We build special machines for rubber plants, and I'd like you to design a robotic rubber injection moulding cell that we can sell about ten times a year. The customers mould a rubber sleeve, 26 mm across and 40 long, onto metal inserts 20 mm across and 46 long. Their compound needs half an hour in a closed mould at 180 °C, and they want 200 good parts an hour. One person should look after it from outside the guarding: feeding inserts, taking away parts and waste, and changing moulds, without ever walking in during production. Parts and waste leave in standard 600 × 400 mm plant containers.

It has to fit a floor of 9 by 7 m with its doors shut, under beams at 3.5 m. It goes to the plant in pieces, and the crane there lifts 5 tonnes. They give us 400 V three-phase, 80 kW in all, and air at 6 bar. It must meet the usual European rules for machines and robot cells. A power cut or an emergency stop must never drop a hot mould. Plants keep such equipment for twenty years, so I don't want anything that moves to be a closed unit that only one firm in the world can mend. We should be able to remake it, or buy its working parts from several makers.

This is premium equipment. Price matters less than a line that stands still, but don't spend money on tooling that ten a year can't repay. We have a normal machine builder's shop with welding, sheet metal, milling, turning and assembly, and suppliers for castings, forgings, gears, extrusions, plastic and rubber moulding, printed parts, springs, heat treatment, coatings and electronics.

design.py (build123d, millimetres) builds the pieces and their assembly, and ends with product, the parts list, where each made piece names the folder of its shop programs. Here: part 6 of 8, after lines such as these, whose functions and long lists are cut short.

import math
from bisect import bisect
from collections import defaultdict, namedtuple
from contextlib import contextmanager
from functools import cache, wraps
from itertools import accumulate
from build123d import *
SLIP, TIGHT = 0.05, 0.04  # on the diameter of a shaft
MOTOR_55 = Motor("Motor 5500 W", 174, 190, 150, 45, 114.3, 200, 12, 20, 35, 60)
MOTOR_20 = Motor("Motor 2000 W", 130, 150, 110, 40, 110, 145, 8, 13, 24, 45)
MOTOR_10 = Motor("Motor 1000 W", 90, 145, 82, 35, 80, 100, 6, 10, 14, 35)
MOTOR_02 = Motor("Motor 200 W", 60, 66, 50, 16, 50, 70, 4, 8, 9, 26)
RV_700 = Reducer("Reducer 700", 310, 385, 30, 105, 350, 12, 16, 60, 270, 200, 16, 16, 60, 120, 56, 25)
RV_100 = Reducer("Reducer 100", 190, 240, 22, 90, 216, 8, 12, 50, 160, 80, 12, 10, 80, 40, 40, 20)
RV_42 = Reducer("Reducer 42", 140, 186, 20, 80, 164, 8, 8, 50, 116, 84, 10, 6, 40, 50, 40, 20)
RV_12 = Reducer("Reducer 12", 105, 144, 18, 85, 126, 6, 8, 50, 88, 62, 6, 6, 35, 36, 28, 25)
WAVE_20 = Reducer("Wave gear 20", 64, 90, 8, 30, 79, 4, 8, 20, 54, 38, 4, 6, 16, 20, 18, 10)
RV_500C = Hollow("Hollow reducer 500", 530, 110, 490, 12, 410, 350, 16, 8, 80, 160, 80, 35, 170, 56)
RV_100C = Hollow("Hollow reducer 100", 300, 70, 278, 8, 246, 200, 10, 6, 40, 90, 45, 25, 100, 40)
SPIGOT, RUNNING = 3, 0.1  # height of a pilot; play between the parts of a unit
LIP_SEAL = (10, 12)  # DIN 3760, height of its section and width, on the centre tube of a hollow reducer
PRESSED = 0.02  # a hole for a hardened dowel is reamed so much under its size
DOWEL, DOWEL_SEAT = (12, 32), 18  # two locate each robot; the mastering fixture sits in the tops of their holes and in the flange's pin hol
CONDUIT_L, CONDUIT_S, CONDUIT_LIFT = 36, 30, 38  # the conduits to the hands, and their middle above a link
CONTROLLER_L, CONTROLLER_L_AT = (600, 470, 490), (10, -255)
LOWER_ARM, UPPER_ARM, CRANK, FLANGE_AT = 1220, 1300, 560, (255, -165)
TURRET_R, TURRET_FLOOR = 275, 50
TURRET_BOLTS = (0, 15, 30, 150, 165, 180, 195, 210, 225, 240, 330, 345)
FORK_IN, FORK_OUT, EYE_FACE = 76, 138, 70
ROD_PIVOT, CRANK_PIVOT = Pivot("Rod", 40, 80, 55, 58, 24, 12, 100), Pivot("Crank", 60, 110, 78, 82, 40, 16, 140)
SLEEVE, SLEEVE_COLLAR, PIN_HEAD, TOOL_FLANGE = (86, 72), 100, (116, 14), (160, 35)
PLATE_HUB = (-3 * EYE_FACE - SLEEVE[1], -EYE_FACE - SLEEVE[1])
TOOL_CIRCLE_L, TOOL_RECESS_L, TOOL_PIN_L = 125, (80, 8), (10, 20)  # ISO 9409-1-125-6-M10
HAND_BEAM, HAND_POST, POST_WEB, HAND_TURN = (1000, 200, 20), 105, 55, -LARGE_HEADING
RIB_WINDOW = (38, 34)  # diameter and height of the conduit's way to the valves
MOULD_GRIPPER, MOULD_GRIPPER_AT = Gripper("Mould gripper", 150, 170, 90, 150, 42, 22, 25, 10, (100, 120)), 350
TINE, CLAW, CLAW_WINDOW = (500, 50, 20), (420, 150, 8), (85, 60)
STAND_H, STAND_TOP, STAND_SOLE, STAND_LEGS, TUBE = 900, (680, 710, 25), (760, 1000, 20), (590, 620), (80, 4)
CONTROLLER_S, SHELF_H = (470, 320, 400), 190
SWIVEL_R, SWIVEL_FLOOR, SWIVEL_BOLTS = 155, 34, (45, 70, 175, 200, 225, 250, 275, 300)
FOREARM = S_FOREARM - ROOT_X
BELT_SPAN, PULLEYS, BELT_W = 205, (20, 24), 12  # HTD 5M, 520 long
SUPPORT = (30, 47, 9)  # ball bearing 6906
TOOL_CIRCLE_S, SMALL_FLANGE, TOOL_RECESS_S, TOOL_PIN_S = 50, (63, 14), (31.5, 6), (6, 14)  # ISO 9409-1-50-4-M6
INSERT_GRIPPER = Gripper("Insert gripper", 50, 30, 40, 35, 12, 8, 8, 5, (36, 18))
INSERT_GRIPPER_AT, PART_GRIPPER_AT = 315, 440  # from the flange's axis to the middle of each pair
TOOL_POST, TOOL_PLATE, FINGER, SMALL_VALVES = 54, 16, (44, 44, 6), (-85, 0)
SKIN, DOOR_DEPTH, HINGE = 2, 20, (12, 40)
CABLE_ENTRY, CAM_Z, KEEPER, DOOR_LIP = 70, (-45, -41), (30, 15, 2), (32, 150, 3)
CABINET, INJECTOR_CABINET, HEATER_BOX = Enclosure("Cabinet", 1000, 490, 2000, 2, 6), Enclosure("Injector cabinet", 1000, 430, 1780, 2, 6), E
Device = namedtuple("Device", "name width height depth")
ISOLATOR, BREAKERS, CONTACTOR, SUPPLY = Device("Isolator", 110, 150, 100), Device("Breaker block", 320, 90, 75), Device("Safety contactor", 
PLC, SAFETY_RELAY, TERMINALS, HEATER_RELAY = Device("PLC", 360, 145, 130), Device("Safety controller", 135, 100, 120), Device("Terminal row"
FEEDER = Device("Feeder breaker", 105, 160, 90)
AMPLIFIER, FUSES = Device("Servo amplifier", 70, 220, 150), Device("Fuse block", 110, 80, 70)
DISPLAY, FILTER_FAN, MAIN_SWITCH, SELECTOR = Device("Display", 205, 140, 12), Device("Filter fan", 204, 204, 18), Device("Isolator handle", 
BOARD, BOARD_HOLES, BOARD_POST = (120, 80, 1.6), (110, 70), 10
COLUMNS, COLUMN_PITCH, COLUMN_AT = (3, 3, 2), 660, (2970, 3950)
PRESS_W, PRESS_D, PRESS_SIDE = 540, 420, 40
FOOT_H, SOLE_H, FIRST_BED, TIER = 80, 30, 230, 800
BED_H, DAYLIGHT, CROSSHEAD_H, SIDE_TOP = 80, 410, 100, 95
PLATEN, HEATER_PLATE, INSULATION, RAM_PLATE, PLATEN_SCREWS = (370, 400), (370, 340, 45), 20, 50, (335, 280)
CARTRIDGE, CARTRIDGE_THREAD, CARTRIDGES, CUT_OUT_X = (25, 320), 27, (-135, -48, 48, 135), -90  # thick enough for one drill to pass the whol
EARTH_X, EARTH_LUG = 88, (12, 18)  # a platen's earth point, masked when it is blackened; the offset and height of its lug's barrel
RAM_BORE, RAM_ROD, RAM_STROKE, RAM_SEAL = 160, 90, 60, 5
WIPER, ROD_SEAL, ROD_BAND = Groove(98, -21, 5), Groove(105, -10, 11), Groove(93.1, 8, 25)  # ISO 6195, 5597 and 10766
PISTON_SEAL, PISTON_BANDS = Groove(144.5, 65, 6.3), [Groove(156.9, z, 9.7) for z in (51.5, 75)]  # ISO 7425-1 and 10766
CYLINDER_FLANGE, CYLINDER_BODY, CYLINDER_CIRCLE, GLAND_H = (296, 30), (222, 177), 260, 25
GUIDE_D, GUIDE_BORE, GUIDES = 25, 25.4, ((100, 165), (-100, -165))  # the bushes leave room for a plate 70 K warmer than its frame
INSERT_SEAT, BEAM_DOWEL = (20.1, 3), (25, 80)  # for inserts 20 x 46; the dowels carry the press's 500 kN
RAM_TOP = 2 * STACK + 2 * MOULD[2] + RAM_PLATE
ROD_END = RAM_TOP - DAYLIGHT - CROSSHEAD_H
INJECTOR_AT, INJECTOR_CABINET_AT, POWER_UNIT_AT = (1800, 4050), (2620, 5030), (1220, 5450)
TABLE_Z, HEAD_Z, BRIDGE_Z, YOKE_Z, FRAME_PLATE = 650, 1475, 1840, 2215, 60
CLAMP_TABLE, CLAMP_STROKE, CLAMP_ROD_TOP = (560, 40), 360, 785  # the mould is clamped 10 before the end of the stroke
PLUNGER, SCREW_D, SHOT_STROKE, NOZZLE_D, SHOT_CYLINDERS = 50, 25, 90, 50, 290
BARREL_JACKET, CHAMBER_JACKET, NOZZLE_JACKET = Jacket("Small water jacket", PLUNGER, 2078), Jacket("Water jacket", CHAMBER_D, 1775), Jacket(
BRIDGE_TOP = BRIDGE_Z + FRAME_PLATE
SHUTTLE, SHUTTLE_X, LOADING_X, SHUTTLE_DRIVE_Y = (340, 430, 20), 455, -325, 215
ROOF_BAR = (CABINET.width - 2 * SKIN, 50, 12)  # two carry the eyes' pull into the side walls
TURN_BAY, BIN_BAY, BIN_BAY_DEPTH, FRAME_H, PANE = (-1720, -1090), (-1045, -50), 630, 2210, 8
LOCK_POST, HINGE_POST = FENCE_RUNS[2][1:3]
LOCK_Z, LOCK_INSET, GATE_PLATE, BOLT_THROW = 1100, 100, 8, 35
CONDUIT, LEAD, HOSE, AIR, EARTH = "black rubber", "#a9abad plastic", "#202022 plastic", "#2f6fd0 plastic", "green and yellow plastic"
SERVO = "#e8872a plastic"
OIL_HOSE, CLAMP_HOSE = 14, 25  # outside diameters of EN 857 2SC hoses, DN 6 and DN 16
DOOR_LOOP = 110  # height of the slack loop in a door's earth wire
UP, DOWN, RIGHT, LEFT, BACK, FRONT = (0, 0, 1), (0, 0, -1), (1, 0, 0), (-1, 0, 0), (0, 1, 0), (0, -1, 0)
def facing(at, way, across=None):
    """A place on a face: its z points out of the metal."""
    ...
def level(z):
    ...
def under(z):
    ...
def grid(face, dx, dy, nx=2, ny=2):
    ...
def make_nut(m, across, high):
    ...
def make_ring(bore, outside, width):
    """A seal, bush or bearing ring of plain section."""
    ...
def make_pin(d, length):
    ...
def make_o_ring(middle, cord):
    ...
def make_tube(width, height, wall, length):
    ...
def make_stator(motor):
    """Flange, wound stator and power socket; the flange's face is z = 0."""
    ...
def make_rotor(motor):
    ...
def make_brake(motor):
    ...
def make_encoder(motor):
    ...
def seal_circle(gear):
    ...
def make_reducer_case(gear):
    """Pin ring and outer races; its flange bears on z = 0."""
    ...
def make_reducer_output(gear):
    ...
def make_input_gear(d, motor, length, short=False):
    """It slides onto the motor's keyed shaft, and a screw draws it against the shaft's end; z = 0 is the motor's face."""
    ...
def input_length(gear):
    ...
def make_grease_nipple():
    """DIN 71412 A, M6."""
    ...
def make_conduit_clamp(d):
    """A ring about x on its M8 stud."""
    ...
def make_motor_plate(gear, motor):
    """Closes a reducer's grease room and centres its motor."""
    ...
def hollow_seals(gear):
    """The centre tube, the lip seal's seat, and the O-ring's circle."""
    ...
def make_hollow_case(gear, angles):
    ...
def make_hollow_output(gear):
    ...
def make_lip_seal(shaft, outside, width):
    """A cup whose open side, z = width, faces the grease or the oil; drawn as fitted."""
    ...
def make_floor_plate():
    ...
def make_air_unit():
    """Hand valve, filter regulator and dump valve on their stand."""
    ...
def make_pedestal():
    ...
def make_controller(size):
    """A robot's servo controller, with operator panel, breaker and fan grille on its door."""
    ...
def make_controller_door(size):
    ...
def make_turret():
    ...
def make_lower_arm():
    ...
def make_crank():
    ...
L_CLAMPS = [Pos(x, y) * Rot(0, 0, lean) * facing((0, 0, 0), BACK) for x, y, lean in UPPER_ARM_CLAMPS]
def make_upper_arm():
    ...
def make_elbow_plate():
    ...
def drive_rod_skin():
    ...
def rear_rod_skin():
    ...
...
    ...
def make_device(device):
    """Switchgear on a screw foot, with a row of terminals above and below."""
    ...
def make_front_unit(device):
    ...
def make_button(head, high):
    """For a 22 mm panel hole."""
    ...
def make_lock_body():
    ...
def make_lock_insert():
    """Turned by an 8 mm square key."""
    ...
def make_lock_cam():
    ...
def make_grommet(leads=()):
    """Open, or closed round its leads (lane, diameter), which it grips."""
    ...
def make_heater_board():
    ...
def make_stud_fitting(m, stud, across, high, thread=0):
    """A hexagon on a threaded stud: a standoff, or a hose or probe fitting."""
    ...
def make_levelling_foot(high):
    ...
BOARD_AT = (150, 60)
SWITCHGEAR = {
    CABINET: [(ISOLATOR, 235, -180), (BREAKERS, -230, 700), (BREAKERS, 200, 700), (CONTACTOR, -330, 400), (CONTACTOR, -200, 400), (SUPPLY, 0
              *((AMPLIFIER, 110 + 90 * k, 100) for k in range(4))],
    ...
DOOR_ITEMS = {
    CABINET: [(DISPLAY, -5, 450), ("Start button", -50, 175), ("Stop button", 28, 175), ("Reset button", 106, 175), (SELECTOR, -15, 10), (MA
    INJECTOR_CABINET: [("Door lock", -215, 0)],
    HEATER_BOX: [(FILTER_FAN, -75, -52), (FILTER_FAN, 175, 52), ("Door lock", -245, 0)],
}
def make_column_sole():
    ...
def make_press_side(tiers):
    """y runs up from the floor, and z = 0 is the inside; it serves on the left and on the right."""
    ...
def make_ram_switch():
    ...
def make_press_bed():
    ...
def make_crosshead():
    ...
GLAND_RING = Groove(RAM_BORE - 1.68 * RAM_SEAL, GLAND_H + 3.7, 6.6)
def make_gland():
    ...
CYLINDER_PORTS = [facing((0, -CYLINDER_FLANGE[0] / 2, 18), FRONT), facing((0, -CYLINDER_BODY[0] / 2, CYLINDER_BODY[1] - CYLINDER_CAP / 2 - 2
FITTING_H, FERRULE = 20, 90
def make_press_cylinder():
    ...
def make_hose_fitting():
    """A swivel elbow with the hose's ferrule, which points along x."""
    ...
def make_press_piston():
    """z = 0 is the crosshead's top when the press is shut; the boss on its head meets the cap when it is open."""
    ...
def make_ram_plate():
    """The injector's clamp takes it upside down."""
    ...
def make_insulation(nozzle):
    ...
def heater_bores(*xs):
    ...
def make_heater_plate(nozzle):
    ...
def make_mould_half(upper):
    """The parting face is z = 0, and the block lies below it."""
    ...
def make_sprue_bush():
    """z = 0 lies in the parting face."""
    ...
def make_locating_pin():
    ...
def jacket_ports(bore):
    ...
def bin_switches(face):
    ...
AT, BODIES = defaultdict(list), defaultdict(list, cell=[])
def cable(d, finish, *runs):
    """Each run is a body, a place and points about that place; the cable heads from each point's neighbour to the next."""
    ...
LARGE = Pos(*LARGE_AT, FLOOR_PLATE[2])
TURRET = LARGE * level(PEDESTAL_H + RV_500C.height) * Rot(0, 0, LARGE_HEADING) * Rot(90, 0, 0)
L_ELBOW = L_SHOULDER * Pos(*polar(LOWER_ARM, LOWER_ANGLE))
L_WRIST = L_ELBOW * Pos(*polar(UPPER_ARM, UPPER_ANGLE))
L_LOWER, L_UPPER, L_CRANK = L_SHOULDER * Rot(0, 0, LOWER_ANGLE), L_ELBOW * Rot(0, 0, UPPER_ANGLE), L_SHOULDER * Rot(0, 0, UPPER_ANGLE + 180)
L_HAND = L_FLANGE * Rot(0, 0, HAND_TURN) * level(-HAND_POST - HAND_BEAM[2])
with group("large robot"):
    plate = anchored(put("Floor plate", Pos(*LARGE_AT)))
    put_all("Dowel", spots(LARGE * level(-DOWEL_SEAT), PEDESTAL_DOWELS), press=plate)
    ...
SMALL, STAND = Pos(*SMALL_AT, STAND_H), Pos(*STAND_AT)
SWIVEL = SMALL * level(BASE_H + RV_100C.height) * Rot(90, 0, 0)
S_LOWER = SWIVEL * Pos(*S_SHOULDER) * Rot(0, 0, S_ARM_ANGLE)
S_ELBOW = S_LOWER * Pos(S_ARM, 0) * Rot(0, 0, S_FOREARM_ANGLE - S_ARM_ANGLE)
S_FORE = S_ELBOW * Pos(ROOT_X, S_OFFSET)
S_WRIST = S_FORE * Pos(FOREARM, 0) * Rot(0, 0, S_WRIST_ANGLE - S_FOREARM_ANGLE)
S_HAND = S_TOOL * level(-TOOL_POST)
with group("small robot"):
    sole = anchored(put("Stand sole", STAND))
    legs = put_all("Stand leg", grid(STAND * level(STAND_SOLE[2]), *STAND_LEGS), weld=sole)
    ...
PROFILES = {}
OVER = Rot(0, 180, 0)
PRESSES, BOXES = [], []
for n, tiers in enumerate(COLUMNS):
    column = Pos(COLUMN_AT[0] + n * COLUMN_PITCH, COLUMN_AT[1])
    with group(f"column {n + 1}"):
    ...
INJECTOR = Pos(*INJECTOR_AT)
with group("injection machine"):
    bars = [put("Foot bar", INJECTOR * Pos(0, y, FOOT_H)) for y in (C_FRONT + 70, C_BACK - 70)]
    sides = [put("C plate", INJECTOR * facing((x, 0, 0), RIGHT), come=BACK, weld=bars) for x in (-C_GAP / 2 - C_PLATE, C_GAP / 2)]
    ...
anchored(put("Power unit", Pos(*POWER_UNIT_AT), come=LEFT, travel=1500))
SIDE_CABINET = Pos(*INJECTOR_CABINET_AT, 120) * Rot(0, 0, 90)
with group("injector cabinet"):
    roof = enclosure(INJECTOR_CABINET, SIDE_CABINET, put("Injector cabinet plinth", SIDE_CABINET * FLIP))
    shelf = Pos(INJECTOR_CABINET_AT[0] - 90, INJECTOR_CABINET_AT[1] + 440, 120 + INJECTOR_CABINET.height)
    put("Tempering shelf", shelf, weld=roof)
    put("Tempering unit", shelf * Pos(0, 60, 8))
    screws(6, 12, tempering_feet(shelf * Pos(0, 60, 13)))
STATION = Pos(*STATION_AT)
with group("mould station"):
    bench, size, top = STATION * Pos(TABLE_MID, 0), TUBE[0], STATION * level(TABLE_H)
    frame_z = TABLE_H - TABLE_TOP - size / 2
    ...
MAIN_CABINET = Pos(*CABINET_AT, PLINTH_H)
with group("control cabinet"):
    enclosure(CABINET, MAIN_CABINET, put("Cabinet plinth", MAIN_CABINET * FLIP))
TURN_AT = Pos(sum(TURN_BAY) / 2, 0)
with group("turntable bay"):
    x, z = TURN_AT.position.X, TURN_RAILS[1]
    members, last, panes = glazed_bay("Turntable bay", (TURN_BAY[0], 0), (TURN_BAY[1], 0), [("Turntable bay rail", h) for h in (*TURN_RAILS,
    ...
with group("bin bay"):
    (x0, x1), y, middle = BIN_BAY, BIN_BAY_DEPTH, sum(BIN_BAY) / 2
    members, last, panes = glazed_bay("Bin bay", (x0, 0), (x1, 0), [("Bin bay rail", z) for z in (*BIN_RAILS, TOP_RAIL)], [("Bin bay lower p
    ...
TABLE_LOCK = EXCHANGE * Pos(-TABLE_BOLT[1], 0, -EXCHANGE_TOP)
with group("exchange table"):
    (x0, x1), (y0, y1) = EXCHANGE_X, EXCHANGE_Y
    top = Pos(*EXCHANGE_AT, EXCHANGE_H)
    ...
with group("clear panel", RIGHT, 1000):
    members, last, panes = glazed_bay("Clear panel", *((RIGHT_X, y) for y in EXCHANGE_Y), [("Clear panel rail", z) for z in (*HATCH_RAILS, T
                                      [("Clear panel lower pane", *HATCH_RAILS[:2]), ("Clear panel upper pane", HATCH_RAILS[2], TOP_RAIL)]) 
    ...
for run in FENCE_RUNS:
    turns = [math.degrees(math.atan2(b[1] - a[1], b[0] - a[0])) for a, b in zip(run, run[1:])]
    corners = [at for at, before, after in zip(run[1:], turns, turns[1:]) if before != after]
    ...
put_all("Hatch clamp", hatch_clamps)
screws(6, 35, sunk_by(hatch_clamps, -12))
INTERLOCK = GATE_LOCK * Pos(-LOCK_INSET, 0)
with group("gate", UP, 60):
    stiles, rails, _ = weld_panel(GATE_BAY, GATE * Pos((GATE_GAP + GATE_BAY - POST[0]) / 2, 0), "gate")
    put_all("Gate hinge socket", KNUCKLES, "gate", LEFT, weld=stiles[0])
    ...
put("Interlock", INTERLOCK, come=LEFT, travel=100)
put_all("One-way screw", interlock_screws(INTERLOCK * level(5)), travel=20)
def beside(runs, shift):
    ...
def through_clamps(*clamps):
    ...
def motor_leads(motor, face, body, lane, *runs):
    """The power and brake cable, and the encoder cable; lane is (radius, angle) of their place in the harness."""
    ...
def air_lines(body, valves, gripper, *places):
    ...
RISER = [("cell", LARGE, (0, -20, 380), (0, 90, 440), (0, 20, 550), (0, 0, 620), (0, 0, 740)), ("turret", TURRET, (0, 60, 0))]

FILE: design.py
motor_leads(MOTOR_20, L4_MOTOR, "wrist", (12, 135), *RISER, ("turret", TURRET, (70, 120, 10), (150, 160, 75), (160, 300, 90), (140, 480, 90)),
            ("lower arm", L_LOWER, (330, -45, 40), (340, -45, -40), (450, -55, -70), (800, -35, -20), (930, 0, 0), (965, 130, -20)),
            ("elbow plate", L_ELBOW, (-240, -20, -110), (-255, 10, -250), (-130, 40, -315), (-10, 60, -310), (40, 230, -220)),
            ("upper arm", L_UPPER, (130, 290, -20), (230, 200, 120), (250, 112, 90), (280, 110, 10), (650, 66, 0), (980, 8, 0), (1040, 4, 50), (1090, 50, 110), (1200, 120, 20)), ("wrist", L_WRIST, (120, 120, -110)))
cable(CONDUIT_L, CONDUIT, ("cell", LARGE, (-290, -420, 420), (-380, -450, 520), (-200, -430, 660)), ("turret", TURRET, (-310, -30, 60), (-260, -20, -190), (-55, 120, -310), (95, 430, -330)),
      ("lower arm", L_LOWER, (720, 150, -310), (900, 150, -190), (900, 200, -140), (900, 420, -150)),
      ("upper arm", L_UPPER, (-560, -260, -150), (-690, 10, 10), (-420, 175, 20), (0, 290, 10), *through_clamps(*L_CLAMPS), (980, 130, 95)), ("wrist", L_WRIST, (60, 130, 90), (200, -20, 190)),
      ("mould hand", L_HAND, (60, -210, 110), (-110, -230, 65), *((HAND_VALVES[0], y, HAND_BEAM[2] + RIB_WINDOW[1]) for y in (-130, -100, -38))))
air_lines("mould hand", L_HAND * Pos(*HAND_VALVES, HAND_BEAM[2]), MOULD_GRIPPER, *(L_HAND * Rot(0, 0, turn) * Pos(MOULD_GRIPPER_AT, 0) for turn in (0, 180)))

# Small robot: the same, with a loop at the shoulder and one at the elbow
for axis, (motor, face, body) in enumerate(((MOTOR_20, SWIVEL * S1_MOTOR, "swivel"), (MOTOR_20, S2_MOTOR, "swivel"), (MOTOR_10, S3_MOTOR, "elbow housing"),
                                            (MOTOR_10, S4_MOTOR, "elbow housing"), (MOTOR_02, S5_FACE, "forearm"), (MOTOR_02, S6_MOTOR, "small wrist"))):
    y = 25 if axis % 2 else -25
    runs = [("cell", SMALL, (-20, -10, -500), (-120, 120, -440), (-420, y, -200), (-400, y, 50), (-280, y, 70), (-200, y, 70), (-40, 0, 100), (0, 0, 200), (0, 0, 290)), ("swivel", SWIVEL, (0, 45, 0))]
    if axis < 2:
        runs.append(("swivel", SWIVEL, *([(-60, 110, 20), (-160, 120, -70), (-130, 130, -220)], [(10, 260, -10), (90, 350, -130)])[axis]))
    else:
        runs += [("swivel", SWIVEL, (-50, 120, 50), (-90, 60, 170), (10, -70, 200), (130, 45, 205)), ("small arm", S_LOWER, (70, 20, 200), (130, -120, 130), (200, -30, 40), (215, 0, 100), (300, 0, 130), (520, 0, 130), (588, 0, 100), (600, 40, 45), (660, 110, 120), (670, 40, 200), (610, -90, 190)),
                 ("elbow housing", S_ELBOW, (270, 35, 60), (220, 10, -90))]
    if axis == 2:
        runs.append(("elbow housing", S_ELBOW, (90, -90, -140)))
    if axis > 3:
        runs.append(("elbow housing", S_ELBOW, (200, 170, -95)))  # from here a loose loop of 600 mm winds round the forearm as it rolls
        runs.append(("forearm", S_FORE, (30, 10, -240), (130, 40, -300), (190, 20, -200), (110, 0, -100), (120, 0, -35), (220, 0, 0), (330, 0, 20 if axis == 4 else -40)))
    if axis == 5:
        runs += [("forearm", S_FORE, (450, 0, -45), (512, 0, -45), (524, 30, -48), (540, 75, -62), (590, 60, -115), (FOREARM, 0, -112)), ("small wrist", S_WRIST, (0, 0, -60))]
    motor_leads(motor, face, body, (7 - axis, 60 * axis), *runs)
cable(CONDUIT_S, CONDUIT, ("cell", SMALL, (-150, -10, -400), (-330, 100, -300), (-400, 80, 40), (-330, 60, 180)), ("swivel", SWIVEL, (-200, 110, 90), (-180, -10, 200), (-70, -110, 240), (65, -60, 245), (95, 125, 235)),
      ("small arm", S_LOWER, *through_clamps(*S_CLAMPS), (830, 180, 190)), ("elbow housing", S_ELBOW, (-190, 0, 120), (-130, 70, -90), (60, 80, -170), (300, -50, -160)),
      ("forearm", S_FORE, (380, -270, -160), (420, -170, -150), (350, 45, -115), *through_clamps(FORE_CLAMP), (650, 105, -30), (750, 5, 0)), ("insert hand", S_HAND, (90, 70, 60), (-20, 110, -10), (SMALL_VALVES[0], 38, -30)))
for k, at in enumerate(SMALL_GRIPPERS.values()):
    for side in (-1, 1):
        valve, port = S_HAND * Pos(*SMALL_VALVES) * under(-TOOL_PLATE) * Pos(side * 15, 18 * k - 27), S_HAND * at * facing((-INSERT_GRIPPER.length / 2, side * 6, -TOOL_PLATE - 12), LEFT)
        past_first = [(INSERT_GRIPPER_AT - 25, side * 4 - 60, -30)] if k == 1 else []
        cable(4, AIR, ("insert hand", valve, (0, 0, 58), (10, 0, 75)), ("insert hand", S_HAND, (20, side * 4 - 50, -45), *past_first), ("insert hand", port, (0, 0, 18), (0, 0, 0)))


def terminal(box, place, k, side, along=0):
    """The run from a terminal in the upper or lower row of an enclosure's device number k."""
    device, x, y = SWITCHGEAR[box][k]
    at = place * facing((x + along * device.width, box.depth / 2 - SKIN - box.plate, box.height / 2 + y + 0.4 * side * device.height), FRONT)
    return "cell", at, (0, 0, 0.6 * device.depth), (0, 10 * side, max(device.depth + 10, min(180, box.depth - 96)))


def backward(*runs):
    return [(body, place, *reversed(ats)) for body, place, *ats in reversed(runs)]


def outlet(box, place, k, entry, lane):
    """From device number k out through an entry in the enclosure's floor, clear of the fans and the isolator's shaft."""
    at, (device, x, _) = cable_entries(place, box)[entry] * entry_lane(lane), SWITCHGEAR[box][k]
    down = [("cell", place, (x + 4 * lane - 35, -45, 52)) if box is HEATER_BOX else ("cell", at, (0, -105, 70))]
    if box is CABINET and device is not TERMINALS:
        down.insert(0, ("cell", place, (8 * lane, 55, 820)))
    return terminal(box, place, k, -1, lane / 20 - 0.4), *down, ("cell", at, (0, -20, 46), (0, 0, 30), (0, 0, 10), (0, 0, -12), (0, 0, -30), (0, 40, -70), (0, 110, -85))


def floor_run(*points):
    return "cell", Pos(), *((x, y, 17) for x, y in points)


# Inside the cabinets: each pair is a feeding device and the one it feeds
MAIN_LINKS = [(8, 0), (0, 3), (3, 4), (4, 1), (0, 9), (9, 8), (0, 2), (2, 8), (2, 5), (5, 6), (5, 7), (6, 3), (6, 4), (6, 7), (6, 8), (7, 8), *((source, 10 + k) for k in range(4) for source in (1, 6, 7))]
INJECTOR_LINKS = [(5, 0), (0, 1), (1, 7), (7, 5), (0, 2), (2, 3), (3, 5), (0, 8), (2, 8), (8, 9), (9, 4), (3, 4), (0, 6), (6, 5)]
for box, place, links in ((CABINET, MAIN_CABINET, MAIN_LINKS), (INJECTOR_CABINET, SIDE_CABINET, INJECTOR_LINKS), *((HEATER_BOX, place, [(2, 3), (3, 0), (3, 1)]) for place in BOXES)):
    for source, load in links:
        under_fan = [("cell", place, (-170, -45, 95), (70, -35, 110))] if box is HEATER_BOX and source == 2 else []
        cable(8, CONDUIT, terminal(box, place, source, 1 if SWITCHGEAR[box][source][0] is TERMINALS else -1, load / 18 - 0.35), *under_fan, *backward(terminal(box, place, load, 1, source / 12 - 0.35)))
for box, place, source, body in [(CABINET, MAIN_CABINET, 7, "cabinet door 1"), *((HEATER_BOX, place, 1, f"heater box door {n + 1}") for n, place in enumerate(BOXES))]:
    door = place * facing((box.width / 4 * (box.doors - 1), -box.depth / 2 - DOOR_DEPTH - 2, box.height / 2), FRONT)
    for k, (item, x, y) in enumerate(DOOR_ITEMS[box]):
        if item not in ("Door lock", MAIN_SWITCH):
            cable(5, LEAD, terminal(box, place, 6 if item == "Stop button" else source, -1, k / 10 - 0.3), (body, door, (box.width / box.doors / 2 - 40, y / 2, -85), (x + 60, y, -85), (x, y, -70), (x, y, -45 if isinstance(item, Device) else -40)))
for box, place, number in [(CABINET, MAIN_CABINET, 1), (INJECTOR_CABINET, SIDE_CABINET, 1), *((HEATER_BOX, place, n + 1) for n, place in enumerate(BOXES))]:
    for side in (1, -1)[:box.doors]:
        x, y = side * (box.width / 2 - 45), box.depth / 2
        loop = (x, 170 - y, 50), (x, 135 - y, 50 + DOOR_LOOP), (x, 95 - y, 50 + DOOR_LOOP), (x, 60 - y, 50)
        cable(4, EARTH, ("cell", place, (x, y - SKIN - box.plate, 80), *loop), (f"{box.name.lower()} {'door' if side > 0 else 'left door'} {number}", place, (x, 10 - y, 60), (x, -DOOR_DEPTH - y, 60)))
cable(6, LEAD, terminal(CABINET, MAIN_CABINET, 7, 1, 0.4), ("cell", MAIN_CABINET, (0, 0, CABINET.height - 100), (0, 0, CABINET.height)))

# From the control cabinet to the machines: the device that each cable leaves, its diameter and its way
TO_LARGE = floor_run((1100, 640), (1300, 80), (2500, 80)), ("cell", LARGE, (-400, -620, 30), (-350, -470, 200), (-290, -460, 220))
TO_SMALL = floor_run((300, 1300), (-600, 1900)), ("cell", SMALL, (400, 100, -640), (120, 90, -600), (100, -10, -600))
TO_INJECTOR = floor_run((900, 1500), (1000, 2900), (1360, 3600), (1360, 4000), (1550, 4400), (2200, 4780)),
TO_LOADING = floor_run((0, 740), (-1130, 740), (-1140, 70), (-1140, -55)), ("cell", Pos(TURN_BAY[1], -55), (45, 0, 120), (55, 0, 940))
SERVO_AXES = [
    (floor_run((400, 1500)), ("cell", LOADING, (0, -160, 60), (0, -38, 150))),
    (floor_run((700, 1500), (700, 2620)), ("cell", OPENER_HEAD, (150, 480, -1100), (150, 340, 40), (125, 130, 560), (125, 50, 620))),
    (floor_run((760, 1500), (1100, 2620)), ("cell", STATION, (600, 480, 980), (600, 400, 1040), (600, SHUTTLE_DRIVE_Y + 88, 1030))),
    (floor_run((0, 760), (-1200, 760), (-1405, 330)), ("cell", TURN_AT, (0, 290, 740), (0, 190, 805))),
]
SUPPLIED = [
    (8, 33, floor_run((1020, 640), (1100, 300), (1100, 90))), (8, 18, *TO_LARGE), (8, 14, *TO_SMALL), (8, 29, *TO_INJECTOR, *backward(*outlet(INJECTOR_CABINET, SIDE_CABINET, 5, 0, 0))),
    *((k, 7, *beside(way, (0, 0, 12 * k - 56))) for k in (6, 7) for way in (TO_LARGE, TO_SMALL)),
    *((k, 7, *beside(TO_INJECTOR, (20 + 5 * load, 0, 0)), *backward(*outlet(INJECTOR_CABINET, SIDE_CABINET, load, 0, load))) for k, load in ((6, 1), (6, 7), (6, 5), (7, 3))),
    *((10 + k, d, *beside(way, (shift, 0, 0))) for k, way in enumerate(SERVO_AXES) for d, shift in ((10, 0), (6, -15))),
    *((6, 6, *beside(TO_LOADING, (8 * k, 0, 0)), ("cell", at, (70 + 8 * k, -15, 30), (30, 0, 30))) for k, at in enumerate(STATIONS)),
    *((6, 5, floor_run((0, 720), (at.position.X, 720)), ("cell", at, (0, -60, 60), (0, 0, 30), (0, 0, 0))) for at in bin_switches(BIN_BACK)),
    (6, 6, floor_run((1100, 760), (2400, 2000)), ("cell", AIR_UNIT, (58, 200, 0), (58, 100, 250), (58, 19, 260))),
    (6, 6, floor_run((640, 1500), (780, 3200), (810, 4530)), ("cell", INTERLOCK, (-80, -LOCK_Z + 60, 0), (-30, -800, 25), (-30, -80, 25))),
    (6, 6, floor_run((1120, 660), (1320, 110), (5200, 110), (5200, 1500), (5095, 1850)), ("cell", TABLE_LOCK, (0, 0, -500), (0, 0, -90))),
    (6, 6, floor_run((1130, 670), (1330, 120), (5215, 120), (5215, 2420), (5410, 2480)), ("cell", HATCH_STOP, (-40, -1050, 30), (-40, -860, 30), (15, -740, 8), (15, -150, 8), (15, -80, 30), (15, -40, 30))),
    (7, 6, floor_run((660, 1500), (760, 3200), (770, 4360)), ("cell", Pos(*LOCK_POST), (40, -40, 300), (40, -40, 2200), (12, 0, 2240))),
]
for n, (k, d, *runs) in enumerate(SUPPLIED):
    cable(d, SERVO if SWITCHGEAR[CABINET][k][0] is AMPLIFIER else LEAD, *outlet(CABINET, MAIN_CABINET, k, 2 - n % 3, n // 3), *runs)
SUPPLIED = [
    (5, 16, floor_run((2200, 5250), (1520, 5600)), ("cell", Pos(*POWER_UNIT_AT), (260, 160, 300), (250, 160, 950), (130, 160, 1000))),
    (5, 10, floor_run((2250, 5560)), ("cell", shelf, (-290, 120, -1500), (-290, 100, 60), (-200, 100, 120))),
    (5, 8, floor_run((2100, 5400)), ("cell", INJECTOR, (230, 1600, 300)), ("cell", FEED, (230, 300, 20), (100, 300, 80))),
    (5, 8, floor_run((2100, 4900), (1800, 4700)), ("cell", INJECTOR, (-100, 620, 300), (-100, 565, 2050), (-140, 560, 2120))),
    (3, 14, floor_run((2200, 5200), (1520, 5380)), ("cell", Pos(*POWER_UNIT_AT), (250, -30, 300), (240, -30, 880), (60, -30, 890), (60, -80, 890))),
    (3, 5, floor_run((2100, 4850), (1850, 4650)), ("cell", INJECTOR, (60, 250, 330), (30, 72, 400))),
    *((3, 5, floor_run((2100, 4870), (1870, 4700)), ("cell", INJECTOR, (x, 640, 300), (x, 560, 1950), (x, 200, 2010), (x, 63, 2010))) for x in (-100, 100)),
]
for lane, (k, d, *runs) in enumerate(SUPPLIED):
    cable(d, LEAD, *outlet(INJECTOR_CABINET, SIDE_CABINET, k, 2, lane), *runs)

# Air: from the works' line to the service unit, and on to the two robots' conduits
cable(12, AIR, floor_run((1160, 90), (1300, 120), (2400, 130), (2420, 1960)), ("cell", AIR_UNIT, (-250, 170, 0), (-190, 0, 190), (-85, 0, 198)))
cable(10, AIR, ("cell", AIR_UNIT, (85, 0, 185), (160, -20, 170), (120, -70, 20)), ("cell", LARGE, (-485, 495, 25), (-490, -480, 25), (-340, -490, 200), (-295, -425, 420)))
cable(10, AIR, ("cell", AIR_UNIT, (85, 0, 212), (180, 40, 190), (150, 230, 0)), floor_run((2400, 2040), (1400, 1560), (-500, 1560)), ("cell", SMALL, (400, 140, -640), (-100, 120, -520), (-150, -10, -400)))
# Water: out to each jacket and back
for n, (_, bore, z) in enumerate((BARREL_JACKET, CHAMBER_JACKET, NOZZLE_JACKET)):
    for k, port in enumerate(jacket_ports(bore)):
        cable(16, HOSE, ("cell", shelf, (-200, 30 * k - 40, 230 - 30 * n), (-330, 30 * k - 100, 260 - 20 * n)), ("cell", INJECTOR, (300, 720 + 30 * k, 2160 - 20 * n), (60, 700 + 30 * k, 2150 - 20 * n), (40, 450 + 30 * n, z + 25)),
              ("cell" if n else "plunger", INJECTOR * level(z) * port, (0, 0, 130), (0, 0, 0)))


def platen_leads(face, body, way):
    """way gives the runs from the relay, the PLC or the contactor to behind the platen, for each lead."""
    for lane, bore in enumerate(heater_bores(*CARTRIDGES, 0, CUT_OUT_X)):
        cable(4, LEAD, *way(lane), (body, face * level(INSULATION) * bore, (0, 0, 90), (0, 0, 10)))
    (_, below, *_), *runs = way(len(CARTRIDGES) + 2)
    cable(3, EARTH, ("cell", below, (0, -40, 0), (0, -40, 90)), *runs, (body, face * level(INSULATION) * heater_bores(EARTH_X + EARTH_LUG[0])[0], (0, 0, 90), (0, 0, EARTH_LUG[1])))


HOSES = []


def hose(*runs, d=OIL_HOSE):
    """From the power unit's manifold."""
    k = len(HOSES)
    HOSES.append(runs)
    cable(d, HOSE, ("cell", Pos(*POWER_UNIT_AT) * Pos(0, 26 * (k % 8) - 280), (120, 0, 830 + 40 * (k // 8)), (250 + 16 * (k // 8), 0, 800), (280 + 16 * (k // 8), 0, 160), (420, 0, 20 + 16 * (k // 8))), *runs)


for face, body, first in ((CLAMP, "clamp", 0), (INJECTOR * level(HEAD_Z) * OVER, "cell", 7)):
    platen_leads(face, body, lambda lane: (*outlet(INJECTOR_CABINET, SIDE_CABINET, (4, 4, 4, 4, 3, 8, 5)[lane], 1, first + lane), ("cell", INJECTOR, (100, 900, 30), (6 * lane, 600, 300), (6 * lane, 420, 1100))))
for z in (-60, -CLAMP_STROKE - 130):
    hose(("cell", INJECTOR * level(TABLE_Z + z), (0, 300, -20), (0, 78, 0)), d=CLAMP_HOSE)
for at in grid(INJECTOR * level(BRIDGE_TOP), SHOT_CYLINDERS - 60, 0, 2, 1):
    for z in (50, 175):
        hose(("cell", INJECTOR, (0, 900, 300), (0, 700, 1800)), ("cell", at, (0, 260, z), (0, 63, z)))
for x in (-35, 0, 35):  # the middle one works the shut-off piston
    hose(("cell", INJECTOR, (x, 900, 300), (x, 600, 2000)), ("plunger", YOKE, (x, 330, 170), (x, 80, 220)))
for n, box in enumerate(BOXES):
    behind = Pos(box.position.X, COLUMN_AT[1] + PRESS_D / 2 + 90)
    board = box * facing((BOARD_AT[0], HEATER_BOX.depth / 2 - SKIN - HEATER_BOX.plate - BOARD_POST - BOARD[2], HEATER_BOX.height / 2 + BOARD_AT[1]), FRONT)
    cable(14, LEAD, *outlet(INJECTOR_CABINET, SIDE_CABINET, 5, 2, 8 + n), floor_run((2290, 5400), (2310, 5620), (2950, 5600), (2990, 4530), (2990, 4370)), ("cell", behind, (-150, 100, 30), (-150, 0, 300)), *backward(*outlet(HEATER_BOX, box, 2, 0, 0)))
    from_plc = (*outlet(INJECTOR_CABINET, SIDE_CABINET, 3, 0, 11 + n), floor_run((2280, 5590), (2930, 5570), (2965, 4560), (2965, 4380)), ("cell", behind, (-125, 100, 30), (-125, 0, 300)))
    cable(6, LEAD, *from_plc, *backward(outlet(HEATER_BOX, box, 0, 0, 9)[-1]), ("cell", board, (-60, -180, 110), (18, -90, 110), (18, -30, 50), (18, -30, 0)))
    for k in range(2):
        cable(5, LEAD, ("cell", board, (30 * k - 15, 30, 0), (30 * k - 30, 50, 120)), *backward(terminal(HEATER_BOX, box, k, 1)))
    cable(6, LEAD, ("cell", board, (-35, -30, 0), (-50, -50, 120)), *backward(terminal(HEATER_BOX, box, 0, -1, 0.45)))
    cable(5, LEAD, ("cell", board, (24, -30, 0), (10, -40, 110), (-40, -20, 130), (-320, 10, 140)), *backward(terminal(HEATER_BOX, box, 2, 1)))
    for tier, (ram, bed, _) in enumerate(press for press in PRESSES if press[2] == n):
        for k, (face, body) in enumerate(((bed, "cell"), (bed * level(RAM_TOP - RAM_PLATE) * OVER, ram))):
            platen_leads(face, body, lambda lane: (*from_plc, ("cell", bed, (-110, 310, 200))) if lane == len(CARTRIDGES) else (*outlet(HEATER_BOX, box, k if lane < len(CARTRIDGES) else 2, k + 1, 6 * tier + lane - (lane > len(CARTRIDGES))), ("cell", bed, (150 * k + 6 * lane, 330 + 8 * tier, 480))))
        head = bed * level(DAYLIGHT + CROSSHEAD_H + GLAND_H)
        for k, port in enumerate(CYLINDER_PORTS):
            x, (_, y, z) = 170 + 16 * tier + 48 * k, port.position
            hose(floor_run((2300, 5680), (3000, 5660), (3020, 4530), (3020, 4370)), ("cell", behind, (x, 110, 30), (x, 10, 300)), ("cell", head, (x, 300, -100), (200, 200, min(z + 20, CYLINDER_BODY[1] - 20)), (205, -60, z + 10), (170, y - 10, z)),
                 ("cell", head * port, (FERRULE + 30, 0, FITTING_H - 1), (FERRULE, 0, FITTING_H - 1)))
        switch = AT["Ram switch"][sum(COLUMNS[:n]) + tier]
        cable(4, CONDUIT, *from_plc, ("cell", switch, (480, 0, 30), (380, 0, 20), (15, 0, 20)))


if __name__ == "__main__":
    assembly = Compound(children=[
        *[at * make_stator(MOTOR_55) for at in AT["Motor 5500 W stator"]],  # Motor 5500 W stator
        *[at * make_rotor(MOTOR_55) for at in AT["Motor 5500 W rotor"]],  # Motor 5500 W rotor
        *[at * make_brake(MOTOR_55) for at in AT["Motor 5500 W brake"]],  # Motor 5500 W brake
        *[at * make_encoder(MOTOR_55) for at in AT["Motor 5500 W encoder"]],  # Motor 5500 W encoder
        *[at * make_stator(MOTOR_20) for at in AT["Motor 2000 W stator"]],  # Motor 2000 W stator
        *[at * make_rotor(MOTOR_20) for at in AT["Motor 2000 W rotor"]],  # Motor 2000 W rotor
        *[at * make_brake(MOTOR_20) for at in AT["Motor 2000 W brake"]],  # Motor 2000 W brake
        *[at * make_encoder(MOTOR_20) for at in AT["Motor 2000 W encoder"]],  # Motor 2000 W encoder
        *[at * make_stator(MOTOR_10) for at in AT["Motor 1000 W stator"]],  # Motor 1000 W stator
        *[at * make_rotor(MOTOR_10) for at in AT["Motor 1000 W rotor"]],  # Motor 1000 W rotor
        *[at * make_brake(MOTOR_10) for at in AT["Motor 1000 W brake"]],  # Motor 1000 W brake
        *[at * make_encoder(MOTOR_10) for at in AT["Motor 1000 W encoder"]],  # Motor 1000 W encoder
        *[at * make_stator(MOTOR_02) for at in AT["Motor 200 W stator"]],  # Motor 200 W stator
        *[at * make_rotor(MOTOR_02) for at in AT["Motor 200 W rotor"]],  # Motor 200 W rotor
        *[at * make_brake(MOTOR_02) for at in AT["Motor 200 W brake"]],  # Motor 200 W brake
        *[at * make_encoder(MOTOR_02) for at in AT["Motor 200 W encoder"]],  # Motor 200 W encoder
        *[at * make_reducer_case(RV_700) for at in AT["Reducer 700 case"]],  # Reducer 700 case
        *[at * make_reducer_output(RV_700) for at in AT["Reducer 700 output"]],  # Reducer 700 output
        *[at * make_o_ring(seal_circle(RV_700), 2) for at in AT["Reducer 700 O-ring"]],  # Reducer 700 O-ring
        *[at * make_input_gear(RV_700.gear, MOTOR_55, input_length(RV_700)) for at in AT["Reducer 700 input 35"]],  # Reducer 700 input 35
        *[at * make_motor_plate(RV_700, MOTOR_55) for at in AT["Motor plate 385x114"]],  # Motor plate 385x114
        *[at * make_reducer_case(RV_100) for at in AT["Reducer 100 case"]],  # Reducer 100 case
        *[at * make_reducer_output(RV_100) for at in AT["Reducer 100 output"]],  # Reducer 100 output
        *[at * make_o_ring(seal_circle(RV_100), 2) for at in AT["Reducer 100 O-ring"]],  # Reducer 100 O-ring
        *[at * make_input_gear(RV_100.gear, MOTOR_20, input_length(RV_100)) for at in AT["Reducer 100 input 24"]],  # Reducer 100 input 24
        *[at * make_motor_plate(RV_100, MOTOR_20) for at in AT["Motor plate 240x110"]],  # Motor plate 240x110
        *[at * make_reducer_case(RV_42) for at in AT["Reducer 42 case"]],  # Reducer 42 case
        *[at * make_reducer_output(RV_42) for at in AT["Reducer 42 output"]],  # Reducer 42 output
        *[at * make_o_ring(seal_circle(RV_42), 2) for at in AT["Reducer 42 O-ring"]],  # Reducer 42 O-ring
        *[at * make_input_gear(RV_42.gear, MOTOR_20, input_length(RV_42)) for at in AT["Reducer 42 input 24"]],  # Reducer 42 input 24
        *[at * make_motor_plate(RV_42, MOTOR_20) for at in AT["Motor plate 186x110"]],  # Motor plate 186x110
        *[at * make_input_gear(RV_42.gear, MOTOR_10, input_length(RV_42)) for at in AT["Reducer 42 input 14"]],  # Reducer 42 input 14
        *[at * make_motor_plate(RV_42, MOTOR_10) for at in AT["Motor plate 186x80"]],  # Motor plate 186x80
        *[at * make_reducer_case(RV_12) for at in AT["Reducer 12 case"]],  # Reducer 12 case
        *[at * make_reducer_output(RV_12) for at in AT["Reducer 12 output"]],  # Reducer 12 output
        *[at * make_o_ring(seal_circle(RV_12), 2) for at in AT["Reducer 12 O-ring"]],  # Reducer 12 O-ring
        *[at * make_input_gear(RV_12.gear, MOTOR_10, input_length(RV_12)) for at in AT["Reducer 12 input 14"]],  # Reducer 12 input 14
        *[at * make_motor_plate(RV_12, MOTOR_10) for at in AT["Motor plate 144x80"]],  # Motor plate 144x80
        *[at * make_reducer_case(WAVE_20) for at in AT["Wave gear 20 case"]],  # Wave gear 20 case
        *[at * make_reducer_output(WAVE_20) for at in AT["Wave gear 20 output"]],  # Wave gear 20 output
        *[at * make_o_ring(seal_circle(WAVE_20), 2) for at in AT["Wave gear 20 O-ring"]],  # Wave gear 20 O-ring
        *[at * make_input_gear(WAVE_20.gear, MOTOR_02, input_length(WAVE_20)) for at in AT["Wave gear 20 input 9"]],  # Wave gear 20 input 9
        *[at * make_motor_plate(WAVE_20, MOTOR_02) for at in AT["Motor plate 90x50"]],  # Motor plate 90x50
        *[at * make_wave_shaft() for at in AT["Wave gear 20 input shaft"]],  # Wave gear 20 input shaft
        *[at * make_wave_cover() for at in AT["Wave gear 20 input cover"]],  # Wave gear 20 input cover
        *[at * make_hollow_case(RV_500C, TURRET_BOLTS) for at in AT["Hollow reducer 500 case"]],  # Hollow reducer 500 case
        *[at * make_hollow_output(RV_500C) for at in AT["Hollow reducer 500 output"]],  # Hollow reducer 500 output
        *[at * make_ring(RV_500C.bore + 10 + RUNNING, 2 * RV_500C.offset - RV_500C.gear - 1, RV_500C.room - 5) for at in AT["Hollow reducer 500 centre gear"]],  # Hollow reducer 500 centre gear
        *[at * make_input_gear(RV_500C.gear, MOTOR_55, TURRET_FLOOR + RV_500C.room - 1, True) for at in AT["Hollow reducer 500 pinion"]],  # Hollow reducer 500 pinion
        *[at * make_o_ring(hollow_seals(RV_500C)[2], 2) for at in AT["Hollow reducer 500 O-ring"]],  # Hollow reducer 500 O-ring
        *[at * make_lip_seal(*hollow_seals(RV_500C)[:2], LIP_SEAL[1]) for at in AT["Hollow reducer 500 lip seal"]],  # Hollow reducer 500 lip seal
        *[at * make_hollow_case(RV_100C, SWIVEL_BOLTS) for at in AT["Hollow reducer 100 case"]],  # Hollow reducer 100 case
        *[at * make_hollow_output(RV_100C) for at in AT["Hollow reducer 100 output"]],  # Hollow reducer 100 output
        *[at * make_ring(RV_100C.bore + 10 + RUNNING, 2 * RV_100C.offset - RV_100C.gear - 1, RV_100C.room - 5) for at in AT["Hollow reducer 100 centre gear"]],  # Hollow reducer 100 centre gear
        *[at * make_input_gear(RV_100C.gear, MOTOR_20, SWIVEL_FLOOR + RV_100C.room - 1, True) for at in AT["Hollow reducer 100 pinion"]],  # Hollow reducer 100 pinion
        *[at * make_o_ring(hollow_seals(RV_100C)[2], 2) for at in AT["Hollow reducer 100 O-ring"]],  # Hollow reducer 100 O-ring
        *[at * make_lip_seal(*hollow_seals(RV_100C)[:2], LIP_SEAL[1]) for at in AT["Hollow reducer 100 lip seal"]],  # Hollow reducer 100 lip seal
        *[at * make_grease_nipple() for at in AT["Grease nipple"]],  # Grease nipple
        *[at * make_pin(*DOWEL) for at in AT["Dowel"]],  # Dowel
        *[at * make_conduit_clamp(CONDUIT_L) for at in AT["Conduit clamp"]],  # Conduit clamp
        *[at * make_floor_plate() for at in AT["Floor plate"]],  # Floor plate
        *[at * make_pedestal() for at in AT["Pedestal"]],  # Pedestal
        *[at * make_turret() for at in AT["Turret"]],  # Turret
        *[at * make_lower_arm() for at in AT["Lower arm"]],  # Lower arm
        *[at * make_crank() for at in AT["Crank"]],  # Crank
        *[at * make_upper_arm() for at in AT["Upper arm"]],  # Upper arm
        *[at * make_elbow_plate() for at in AT["Elbow plate"]],  # Elbow plate

        *[at * make_rod(drive_rod_skin, LOWER_ARM, CRANK_PIVOT, 200) for at in AT["Drive rod"]],  # Drive rod
        *[at * make_rod(rear_rod_skin, LOWER_ARM, ROD_PIVOT, 80) for at in AT["Rear rod"]],  # Rear rod
        *[at * make_rod(front_rod_skin, UPPER_ARM, ROD_PIVOT, 0) for at in AT["Front rod"]],  # Front rod
        *[at * make_wrist() for at in AT["Wrist"]],  # Wrist
        *[at * make_wrist_cap() for at in AT["Wrist cap"]],  # Wrist cap
        *[at * make_stub_pin(ROD_PIVOT) for at in AT["Rod pin"]],  # Rod pin
        *[at * make_pivot_ring(ROD_PIVOT, True) for at in AT["Rod bearing outer ring"]],  # Rod bearing outer ring
        *[at * make_pivot_ring(ROD_PIVOT, False) for at in AT["Rod bearing inner ring"]],  # Rod bearing inner ring
        *[at * make_stub_pin(CRANK_PIVOT) for at in AT["Crank pin"]],  # Crank pin
        *[at * make_pivot_ring(CRANK_PIVOT, True) for at in AT["Crank bearing outer ring"]],  # Crank bearing outer ring
        *[at * make_pivot_ring(CRANK_PIVOT, False) for at in AT["Crank bearing inner ring"]],  # Crank bearing inner ring
        *[at * make_taper_ring(True) for at in AT["Taper bearing outer ring"]],  # Taper bearing outer ring
        *[at * make_taper_ring(False) for at in AT["Taper bearing inner ring"]],  # Taper bearing inner ring
        *[at * make_fork_pin(EYE_FACE + SLEEVE[1] - PLATE_HUB[0]) for at in AT["Elbow pin"]],  # Elbow pin
        *[at * make_fork_pin(EYE_FACE + SLEEVE[1] - PLATE_HUB[1]) for at in AT["Wrist pin"]],  # Wrist pin
        *[at * make_pin_cap() for at in AT["Pin cap"]],  # Pin cap
        *[at * make_fork_sleeve() for at in AT["Fork sleeve"]],  # Fork sleeve
        *[at * make_cone_spacer() for at in AT["Cone spacer"]],  # Cone spacer
        *[at * make_tool_flange() for at in AT["Tool flange"]],  # Tool flange
        *[at * make_hand_post() for at in AT["Hand post"]],  # Hand post
        *[at * make_pin(*TOOL_PIN_L) for at in AT["Large flange pin"]],  # Large flange pin
        *[at * make_hand_beam() for at in AT["Hand beam"]],  # Hand beam
        *[at * make_hand_rib() for at in AT["Hand rib"]],  # Hand rib
        *[at * make_heat_shield() for at in AT["Heat shield"]],  # Heat shield
        *[at * make_tine(TINE[0]) for at in AT["Tine"]],  # Tine
        *[at * make_claw() for at in AT["Claw"]],  # Claw
        *[at * make_tine(CLAW[0]) for at in AT["Claw bar"]],  # Claw bar
        *[at * make_controller(CONTROLLER_L) for at in AT["Large controller"]],  # Large controller
        *[at * make_controller_door(CONTROLLER_L) for at in AT["Large controller door"]],  # Large controller door
        *[at * make_controller(CONTROLLER_S) for at in AT["Small controller"]],  # Small controller
        *[at * make_controller_door(CONTROLLER_S) for at in AT["Small controller door"]],  # Small controller door
        *[at * make_air_unit() for at in AT["Air service unit"]],  # Air service unit
        *[at * make_valve_island() for at in AT["Valve island"]],  # Valve island
        *[at * make_gripper_body(MOULD_GRIPPER) for at in AT["Mould gripper body"]],  # Mould gripper body
        *[at * make_gripper_jaw(MOULD_GRIPPER) for at in AT["Mould gripper jaw"]],  # Mould gripper jaw
        *[at * make_stand_sole() for at in AT["Stand sole"]],  # Stand sole
        *[at * make_frame_tube(STAND_H - STAND_TOP[2] - STAND_SOLE[2]) for at in AT["Stand leg"]],  # Stand leg
        *[at * make_stand_apron() for at in AT["Stand apron"]],  # Stand apron
        *[at * make_stand_shelf() for at in AT["Stand shelf"]],  # Stand shelf
        *[at * make_stand_top() for at in AT["Stand top"]],  # Stand top
        *[at * make_base() for at in AT["Base"]],  # Base
        *[at * make_swivel() for at in AT["Swivel"]],  # Swivel
        *[at * make_small_arm() for at in AT["Small arm"]],  # Small arm
        *[at * make_elbow_housing() for at in AT["Elbow housing"]],  # Elbow housing
        *[at * make_forearm() for at in AT["Forearm"]],  # Forearm
        *[at * make_wrist_housing() for at in AT["Wrist housing"]],  # Wrist housing
        *[at * make_belt_plate() for at in AT["Belt plate"]],  # Belt plate
        *[at * make_belt_cover() for at in AT["Belt cover"]],  # Belt cover
        *[at * make_wrist_cover() for at in AT["Wrist cover"]],  # Wrist cover
        *[at * make_trunnion() for at in AT["Trunnion"]],  # Trunnion
        *[at * make_small_flange() for at in AT["Small flange"]],  # Small flange
        *[at * make_tool_post() for at in AT["Tool post"]],  # Tool post
        *[at * make_pin(*TOOL_PIN_S) for at in AT["Small flange pin"]],  # Small flange pin
        *[at * make_tool_plate() for at in AT["Tool plate"]],  # Tool plate
        *[at * make_finger() for at in AT["Finger"]],  # Finger
        *[at * make_pulley(PULLEYS[0]) for at in AT["Motor pulley"]],  # Motor pulley
        *[at * make_pulley(PULLEYS[1]) for at in AT["Wrist pulley"]],  # Wrist pulley
        *[at * make_belt() for at in AT["Belt"]],  # Belt
        *[at * make_ring(38 + RUNNING, *SUPPORT[1:]) for at in AT["Support bearing outer ring"]],  # Support bearing outer ring
        *[at * make_ring(SUPPORT[0], 38, SUPPORT[2]) for at in AT["Support bearing inner ring"]],  # Support bearing inner ring
        *[at * make_finger_pad() for at in AT["Finger pad"]],  # Finger pad
        *[at * make_gripper_body(INSERT_GRIPPER) for at in AT["Insert gripper body"]],  # Insert gripper body
        *[at * make_gripper_jaw(INSERT_GRIPPER) for at in AT["Insert gripper jaw"]],  # Insert gripper jaw
        *[at * make_end_sheet(CABINET, True) for at in AT["Cabinet floor"]],  # Cabinet floor
        *[at * make_end_sheet(CABINET, False) for at in AT["Cabinet roof"]],  # Cabinet roof
        *[at * make_shell(CABINET) for at in AT["Cabinet shell"]],  # Cabinet shell
        *[at * make_back_plate(CABINET) for at in AT["Cabinet back plate"]],  # Cabinet back plate
        *[at * make_tube(*KEEPER, CABINET.height - 2 * SKIN - ROOF_BAR[2]) for at in AT["Cabinet keeper"]],  # Cabinet keeper
        *[at * make_door(CABINET, True) for at in AT["Cabinet door"]],  # Cabinet door
        *[at * make_door(CABINET, False) for at in AT["Cabinet left door"]],  # Cabinet left door
        *[at * make_end_sheet(INJECTOR_CABINET, True) for at in AT["Injector cabinet floor"]],  # Injector cabinet floor
        *[at * make_end_sheet(INJECTOR_CABINET, False) for at in AT["Injector cabinet roof"]],  # Injector cabinet roof
        *[at * make_shell(INJECTOR_CABINET) for at in AT["Injector cabinet shell"]],  # Injector cabinet shell
        *[at * make_back_plate(INJECTOR_CABINET) for at in AT["Injector cabinet back plate"]],  # Injector cabinet back plate
        *[at * make_tube(*KEEPER, INJECTOR_CABINET.height - 2 * SKIN) for at in AT["Injector cabinet keeper"]],  # Injector cabinet keeper
        *[at * make_door(INJECTOR_CABINET, True) for at in AT["Injector cabinet door"]],  # Injector cabinet door
        *[at * make_door(INJECTOR_CABINET, False) for at in AT["Injector cabinet left door"]],  # Injector cabinet left door
        *[at * make_end_sheet(HEATER_BOX, True) for at in AT["Heater box floor"]],  # Heater box floor
        *[at * make_end_sheet(HEATER_BOX, False) for at in AT["Heater box roof"]],  # Heater box roof
        *[at * make_shell(HEATER_BOX) for at in AT["Heater box shell"]],  # Heater box shell
        *[at * make_back_plate(HEATER_BOX) for at in AT["Heater box back plate"]],  # Heater box back plate
        *[at * make_tube(*KEEPER, HEATER_BOX.height - 2 * SKIN) for at in AT["Heater box keeper"]],  # Heater box keeper
        *[at * make_door(HEATER_BOX, True) for at in AT["Heater box door"]],  # Heater box door
        *[at * make_hinge_half(True) for at in AT["Hinge pin half"]],  # Hinge pin half
        *[at * make_hinge_half(False) for at in AT["Hinge socket half"]],  # Hinge socket half
        *[at * make_device(ISOLATOR) for at in AT["Isolator"]],  # Isolator
        *[at * make_device(BREAKERS) for at in AT["Breaker block"]],  # Breaker block
        *[at * make_device(FEEDER) for at in AT["Feeder breaker"]],  # Feeder breaker
        *[at * make_device(CONTACTOR) for at in AT["Safety contactor"]],  # Safety contactor
        *[at * make_device(SUPPLY) for at in AT["Power supply"]],  # Power supply
        *[at * make_device(PLC) for at in AT["PLC"]],  # PLC
        *[at * make_device(SAFETY_RELAY) for at in AT["Safety controller"]],  # Safety controller
        *[at * make_device(TERMINALS) for at in AT["Terminal row"]],  # Terminal row
        *[at * make_device(HEATER_RELAY) for at in AT["Heater relay"]],  # Heater relay
        *[at * make_device(AMPLIFIER) for at in AT["Servo amplifier"]],  # Servo amplifier
        *[at * make_device(FUSES) for at in AT["Fuse block"]],  # Fuse block
        *[at * make_front_unit(DISPLAY) for at in AT["Display"]],  # Display
        *[at * make_front_unit(FILTER_FAN) for at in AT["Filter fan"]],  # Filter fan
        *[at * make_front_unit(MAIN_SWITCH) for at in AT["Isolator handle"]],  # Isolator handle
        *[at * make_front_unit(SELECTOR) for at in AT["Mode selector"]],  # Mode selector
        *[at * make_panel(DISPLAY.width - 50, DISPLAY.height - 50, 1) for at in AT["Display glass"]],  # Display glass
        *[at * make_button(29, 14) for at in AT["Start button"]],  # Start button
        *[at * make_button(29, 14) for at in AT["Reset button"]],  # Reset button
        *[at * make_button(40, 30) for at in AT["Stop button"]],  # Stop button
        *[at * make_lock_body() for at in AT["Door lock"]],  # Door lock
        *[at * make_lock_insert() for at in AT["Lock insert"]],  # Lock insert
        *[at * make_lock_cam() for at in AT["Lock cam"]],  # Lock cam
        *[at * make_grommet() for at in AT["Grommet"]],  # Grommet
        *[at * make_grommet(((0, 14), (9, 6))) for at in AT["Supply entry"]],  # Supply entry
        *[at * make_grommet(tuple((lane, 4) for lane in range(18))) for at in AT["Lead entry"]],  # Lead entry
        *[at * make_panel(*DOOR_LIP) for at in AT["Door lip"]],  # Door lip
        *[at * make_nut(22, 27, 6) for at in AT["Panel nut"]],  # Panel nut
        *[at * make_stud_fitting(3, 6, 5.5, BOARD_POST, 3) for at in AT["Standoff"]],  # Standoff
        *[at * make_hose_fitting() for at in AT["Hose fitting"]],  # Hose fitting
        *[at * make_levelling_foot(FOOT_H) for at in AT["Levelling foot"]],  # Levelling foot
        *[at * make_heater_board() for at in AT["Heater board"]],  # Heater board
        *[at * make_profile(*PROFILES["Box post"]) for at in AT["Box post"]],  # Box post
        *[at * make_profile(*PROFILES["Turntable bay upright"]) for at in AT["Turntable bay upright"]],  # Turntable bay upright
        *[at * make_profile(*PROFILES["Turntable bay rail"]) for at in AT["Turntable bay rail"]],  # Turntable bay rail
        *[at * make_profile(*PROFILES["Turntable arm"]) for at in AT["Turntable arm"]],  # Turntable arm
        *[at * make_profile(*PROFILES["Turntable leg"]) for at in AT["Turntable leg"]],  # Turntable leg
        *[at * make_profile(*PROFILES["Bin bay upright"]) for at in AT["Bin bay upright"]],  # Bin bay upright
        *[at * make_profile(*PROFILES["Bin bay rail"]) for at in AT["Bin bay rail"]],  # Bin bay rail
        *[at * make_profile(*PROFILES["Bin bay leg"]) for at in AT["Bin bay leg"]],  # Bin bay leg
        *[at * make_profile(*PROFILES["Exchange leg"]) for at in AT["Exchange leg"]],  # Exchange leg
        *[at * make_profile(*PROFILES["Exchange cross rail"]) for at in AT["Exchange cross rail"]],  # Exchange cross rail
        *[at * make_profile(*PROFILES["Clear panel upright"]) for at in AT["Clear panel upright"]],  # Clear panel upright
        *[at * make_profile(*PROFILES["Clear panel rail"]) for at in AT["Clear panel rail"]],  # Clear panel rail
        *[at * make_column_sole() for at in AT["Column sole"]],  # Column sole
        *[at * make_press_side(3) for at in AT["Tall press side"]],  # Tall press side
        *[at * make_press_side(2) for at in AT["Short press side"]],  # Short press side
        *[at * make_ram_switch() for at in AT["Ram switch"]],  # Ram switch
        *[at * make_press_bed() for at in AT["Press bed"]],  # Press bed
        *[at * make_crosshead() for at in AT["Crosshead"]],  # Crosshead
        *[at * make_gland() for at in AT["Gland"]],  # Gland
        *[at * make_press_cylinder() for at in AT["Press cylinder"]],  # Press cylinder
        *[at * make_press_piston() for at in AT["Press piston"]],  # Press piston
        *[at * make_ram_plate() for at in AT["Ram plate"]],  # Ram plate
        *[at * make_pin(GUIDE_D, RAM_PLATE - ROD_END) for at in AT["Press guide rod"]],  # Press guide rod
        *[at * make_insulation(0) for at in AT["Insulation"]],  # Insulation
        *[at * make_heater_plate(0) for at in AT["Heater plate"]],  # Heater plate
        *[at * make_mould_half(False) for at in AT["Lower mould half"]],  # Lower mould half
        *[at * make_mould_half(True) for at in AT["Upper mould half"]],  # Upper mould half
        *[at * make_pin(*BEAM_DOWEL) for at in AT["Beam dowel"]],  # Beam dowel
        *[at * make_pin(16, 50) for at in AT["Mould pin"]],  # Mould pin
        *[at * make_sprue_bush() for at in AT["Sprue bush"]],  # Sprue bush
        *[at * make_locating_pin() for at in AT["Locating pin"]],  # Locating pin
        *[at * make_ring(GUIDE_BORE, GUIDE_D + 7 + TIGHT, 60) for at in AT["Guide bush"]],  # Guide bush
        *[at * make_lip_seal(RAM_ROD, ROD_SEAL.floor, ROD_SEAL.width - 1) for at in AT["Rod seal"]],  # Rod seal
        *[at * make_ring(RAM_ROD - RUNNING, WIPER.floor + RUNNING, WIPER.width - 0.2) for at in AT["Rod wiper"]],  # Rod wiper
        *[at * make_ring(RAM_ROD, ROD_BAND.floor + PRESSED, ROD_BAND.width - 0.2) for at in AT["Rod guide band"]],  # Rod guide band
        *[at * make_ring(PISTON_SEAL.floor - RUNNING, RAM_BORE + RUNNING, PISTON_SEAL.width - 0.2) for at in AT["Piston seal"]],  # Piston seal
        *[at * make_ring(PISTON_BANDS[0].floor - PRESSED, RAM_BORE - SLIP, PISTON_BANDS[0].width - 0.2) for at in AT["Piston guide band"]],  # Piston guide band
        *[at * make_o_ring((RAM_BORE + GLAND_RING.floor) / 2, RAM_SEAL) for at in AT["Gland O-ring"]],  # Gland O-ring
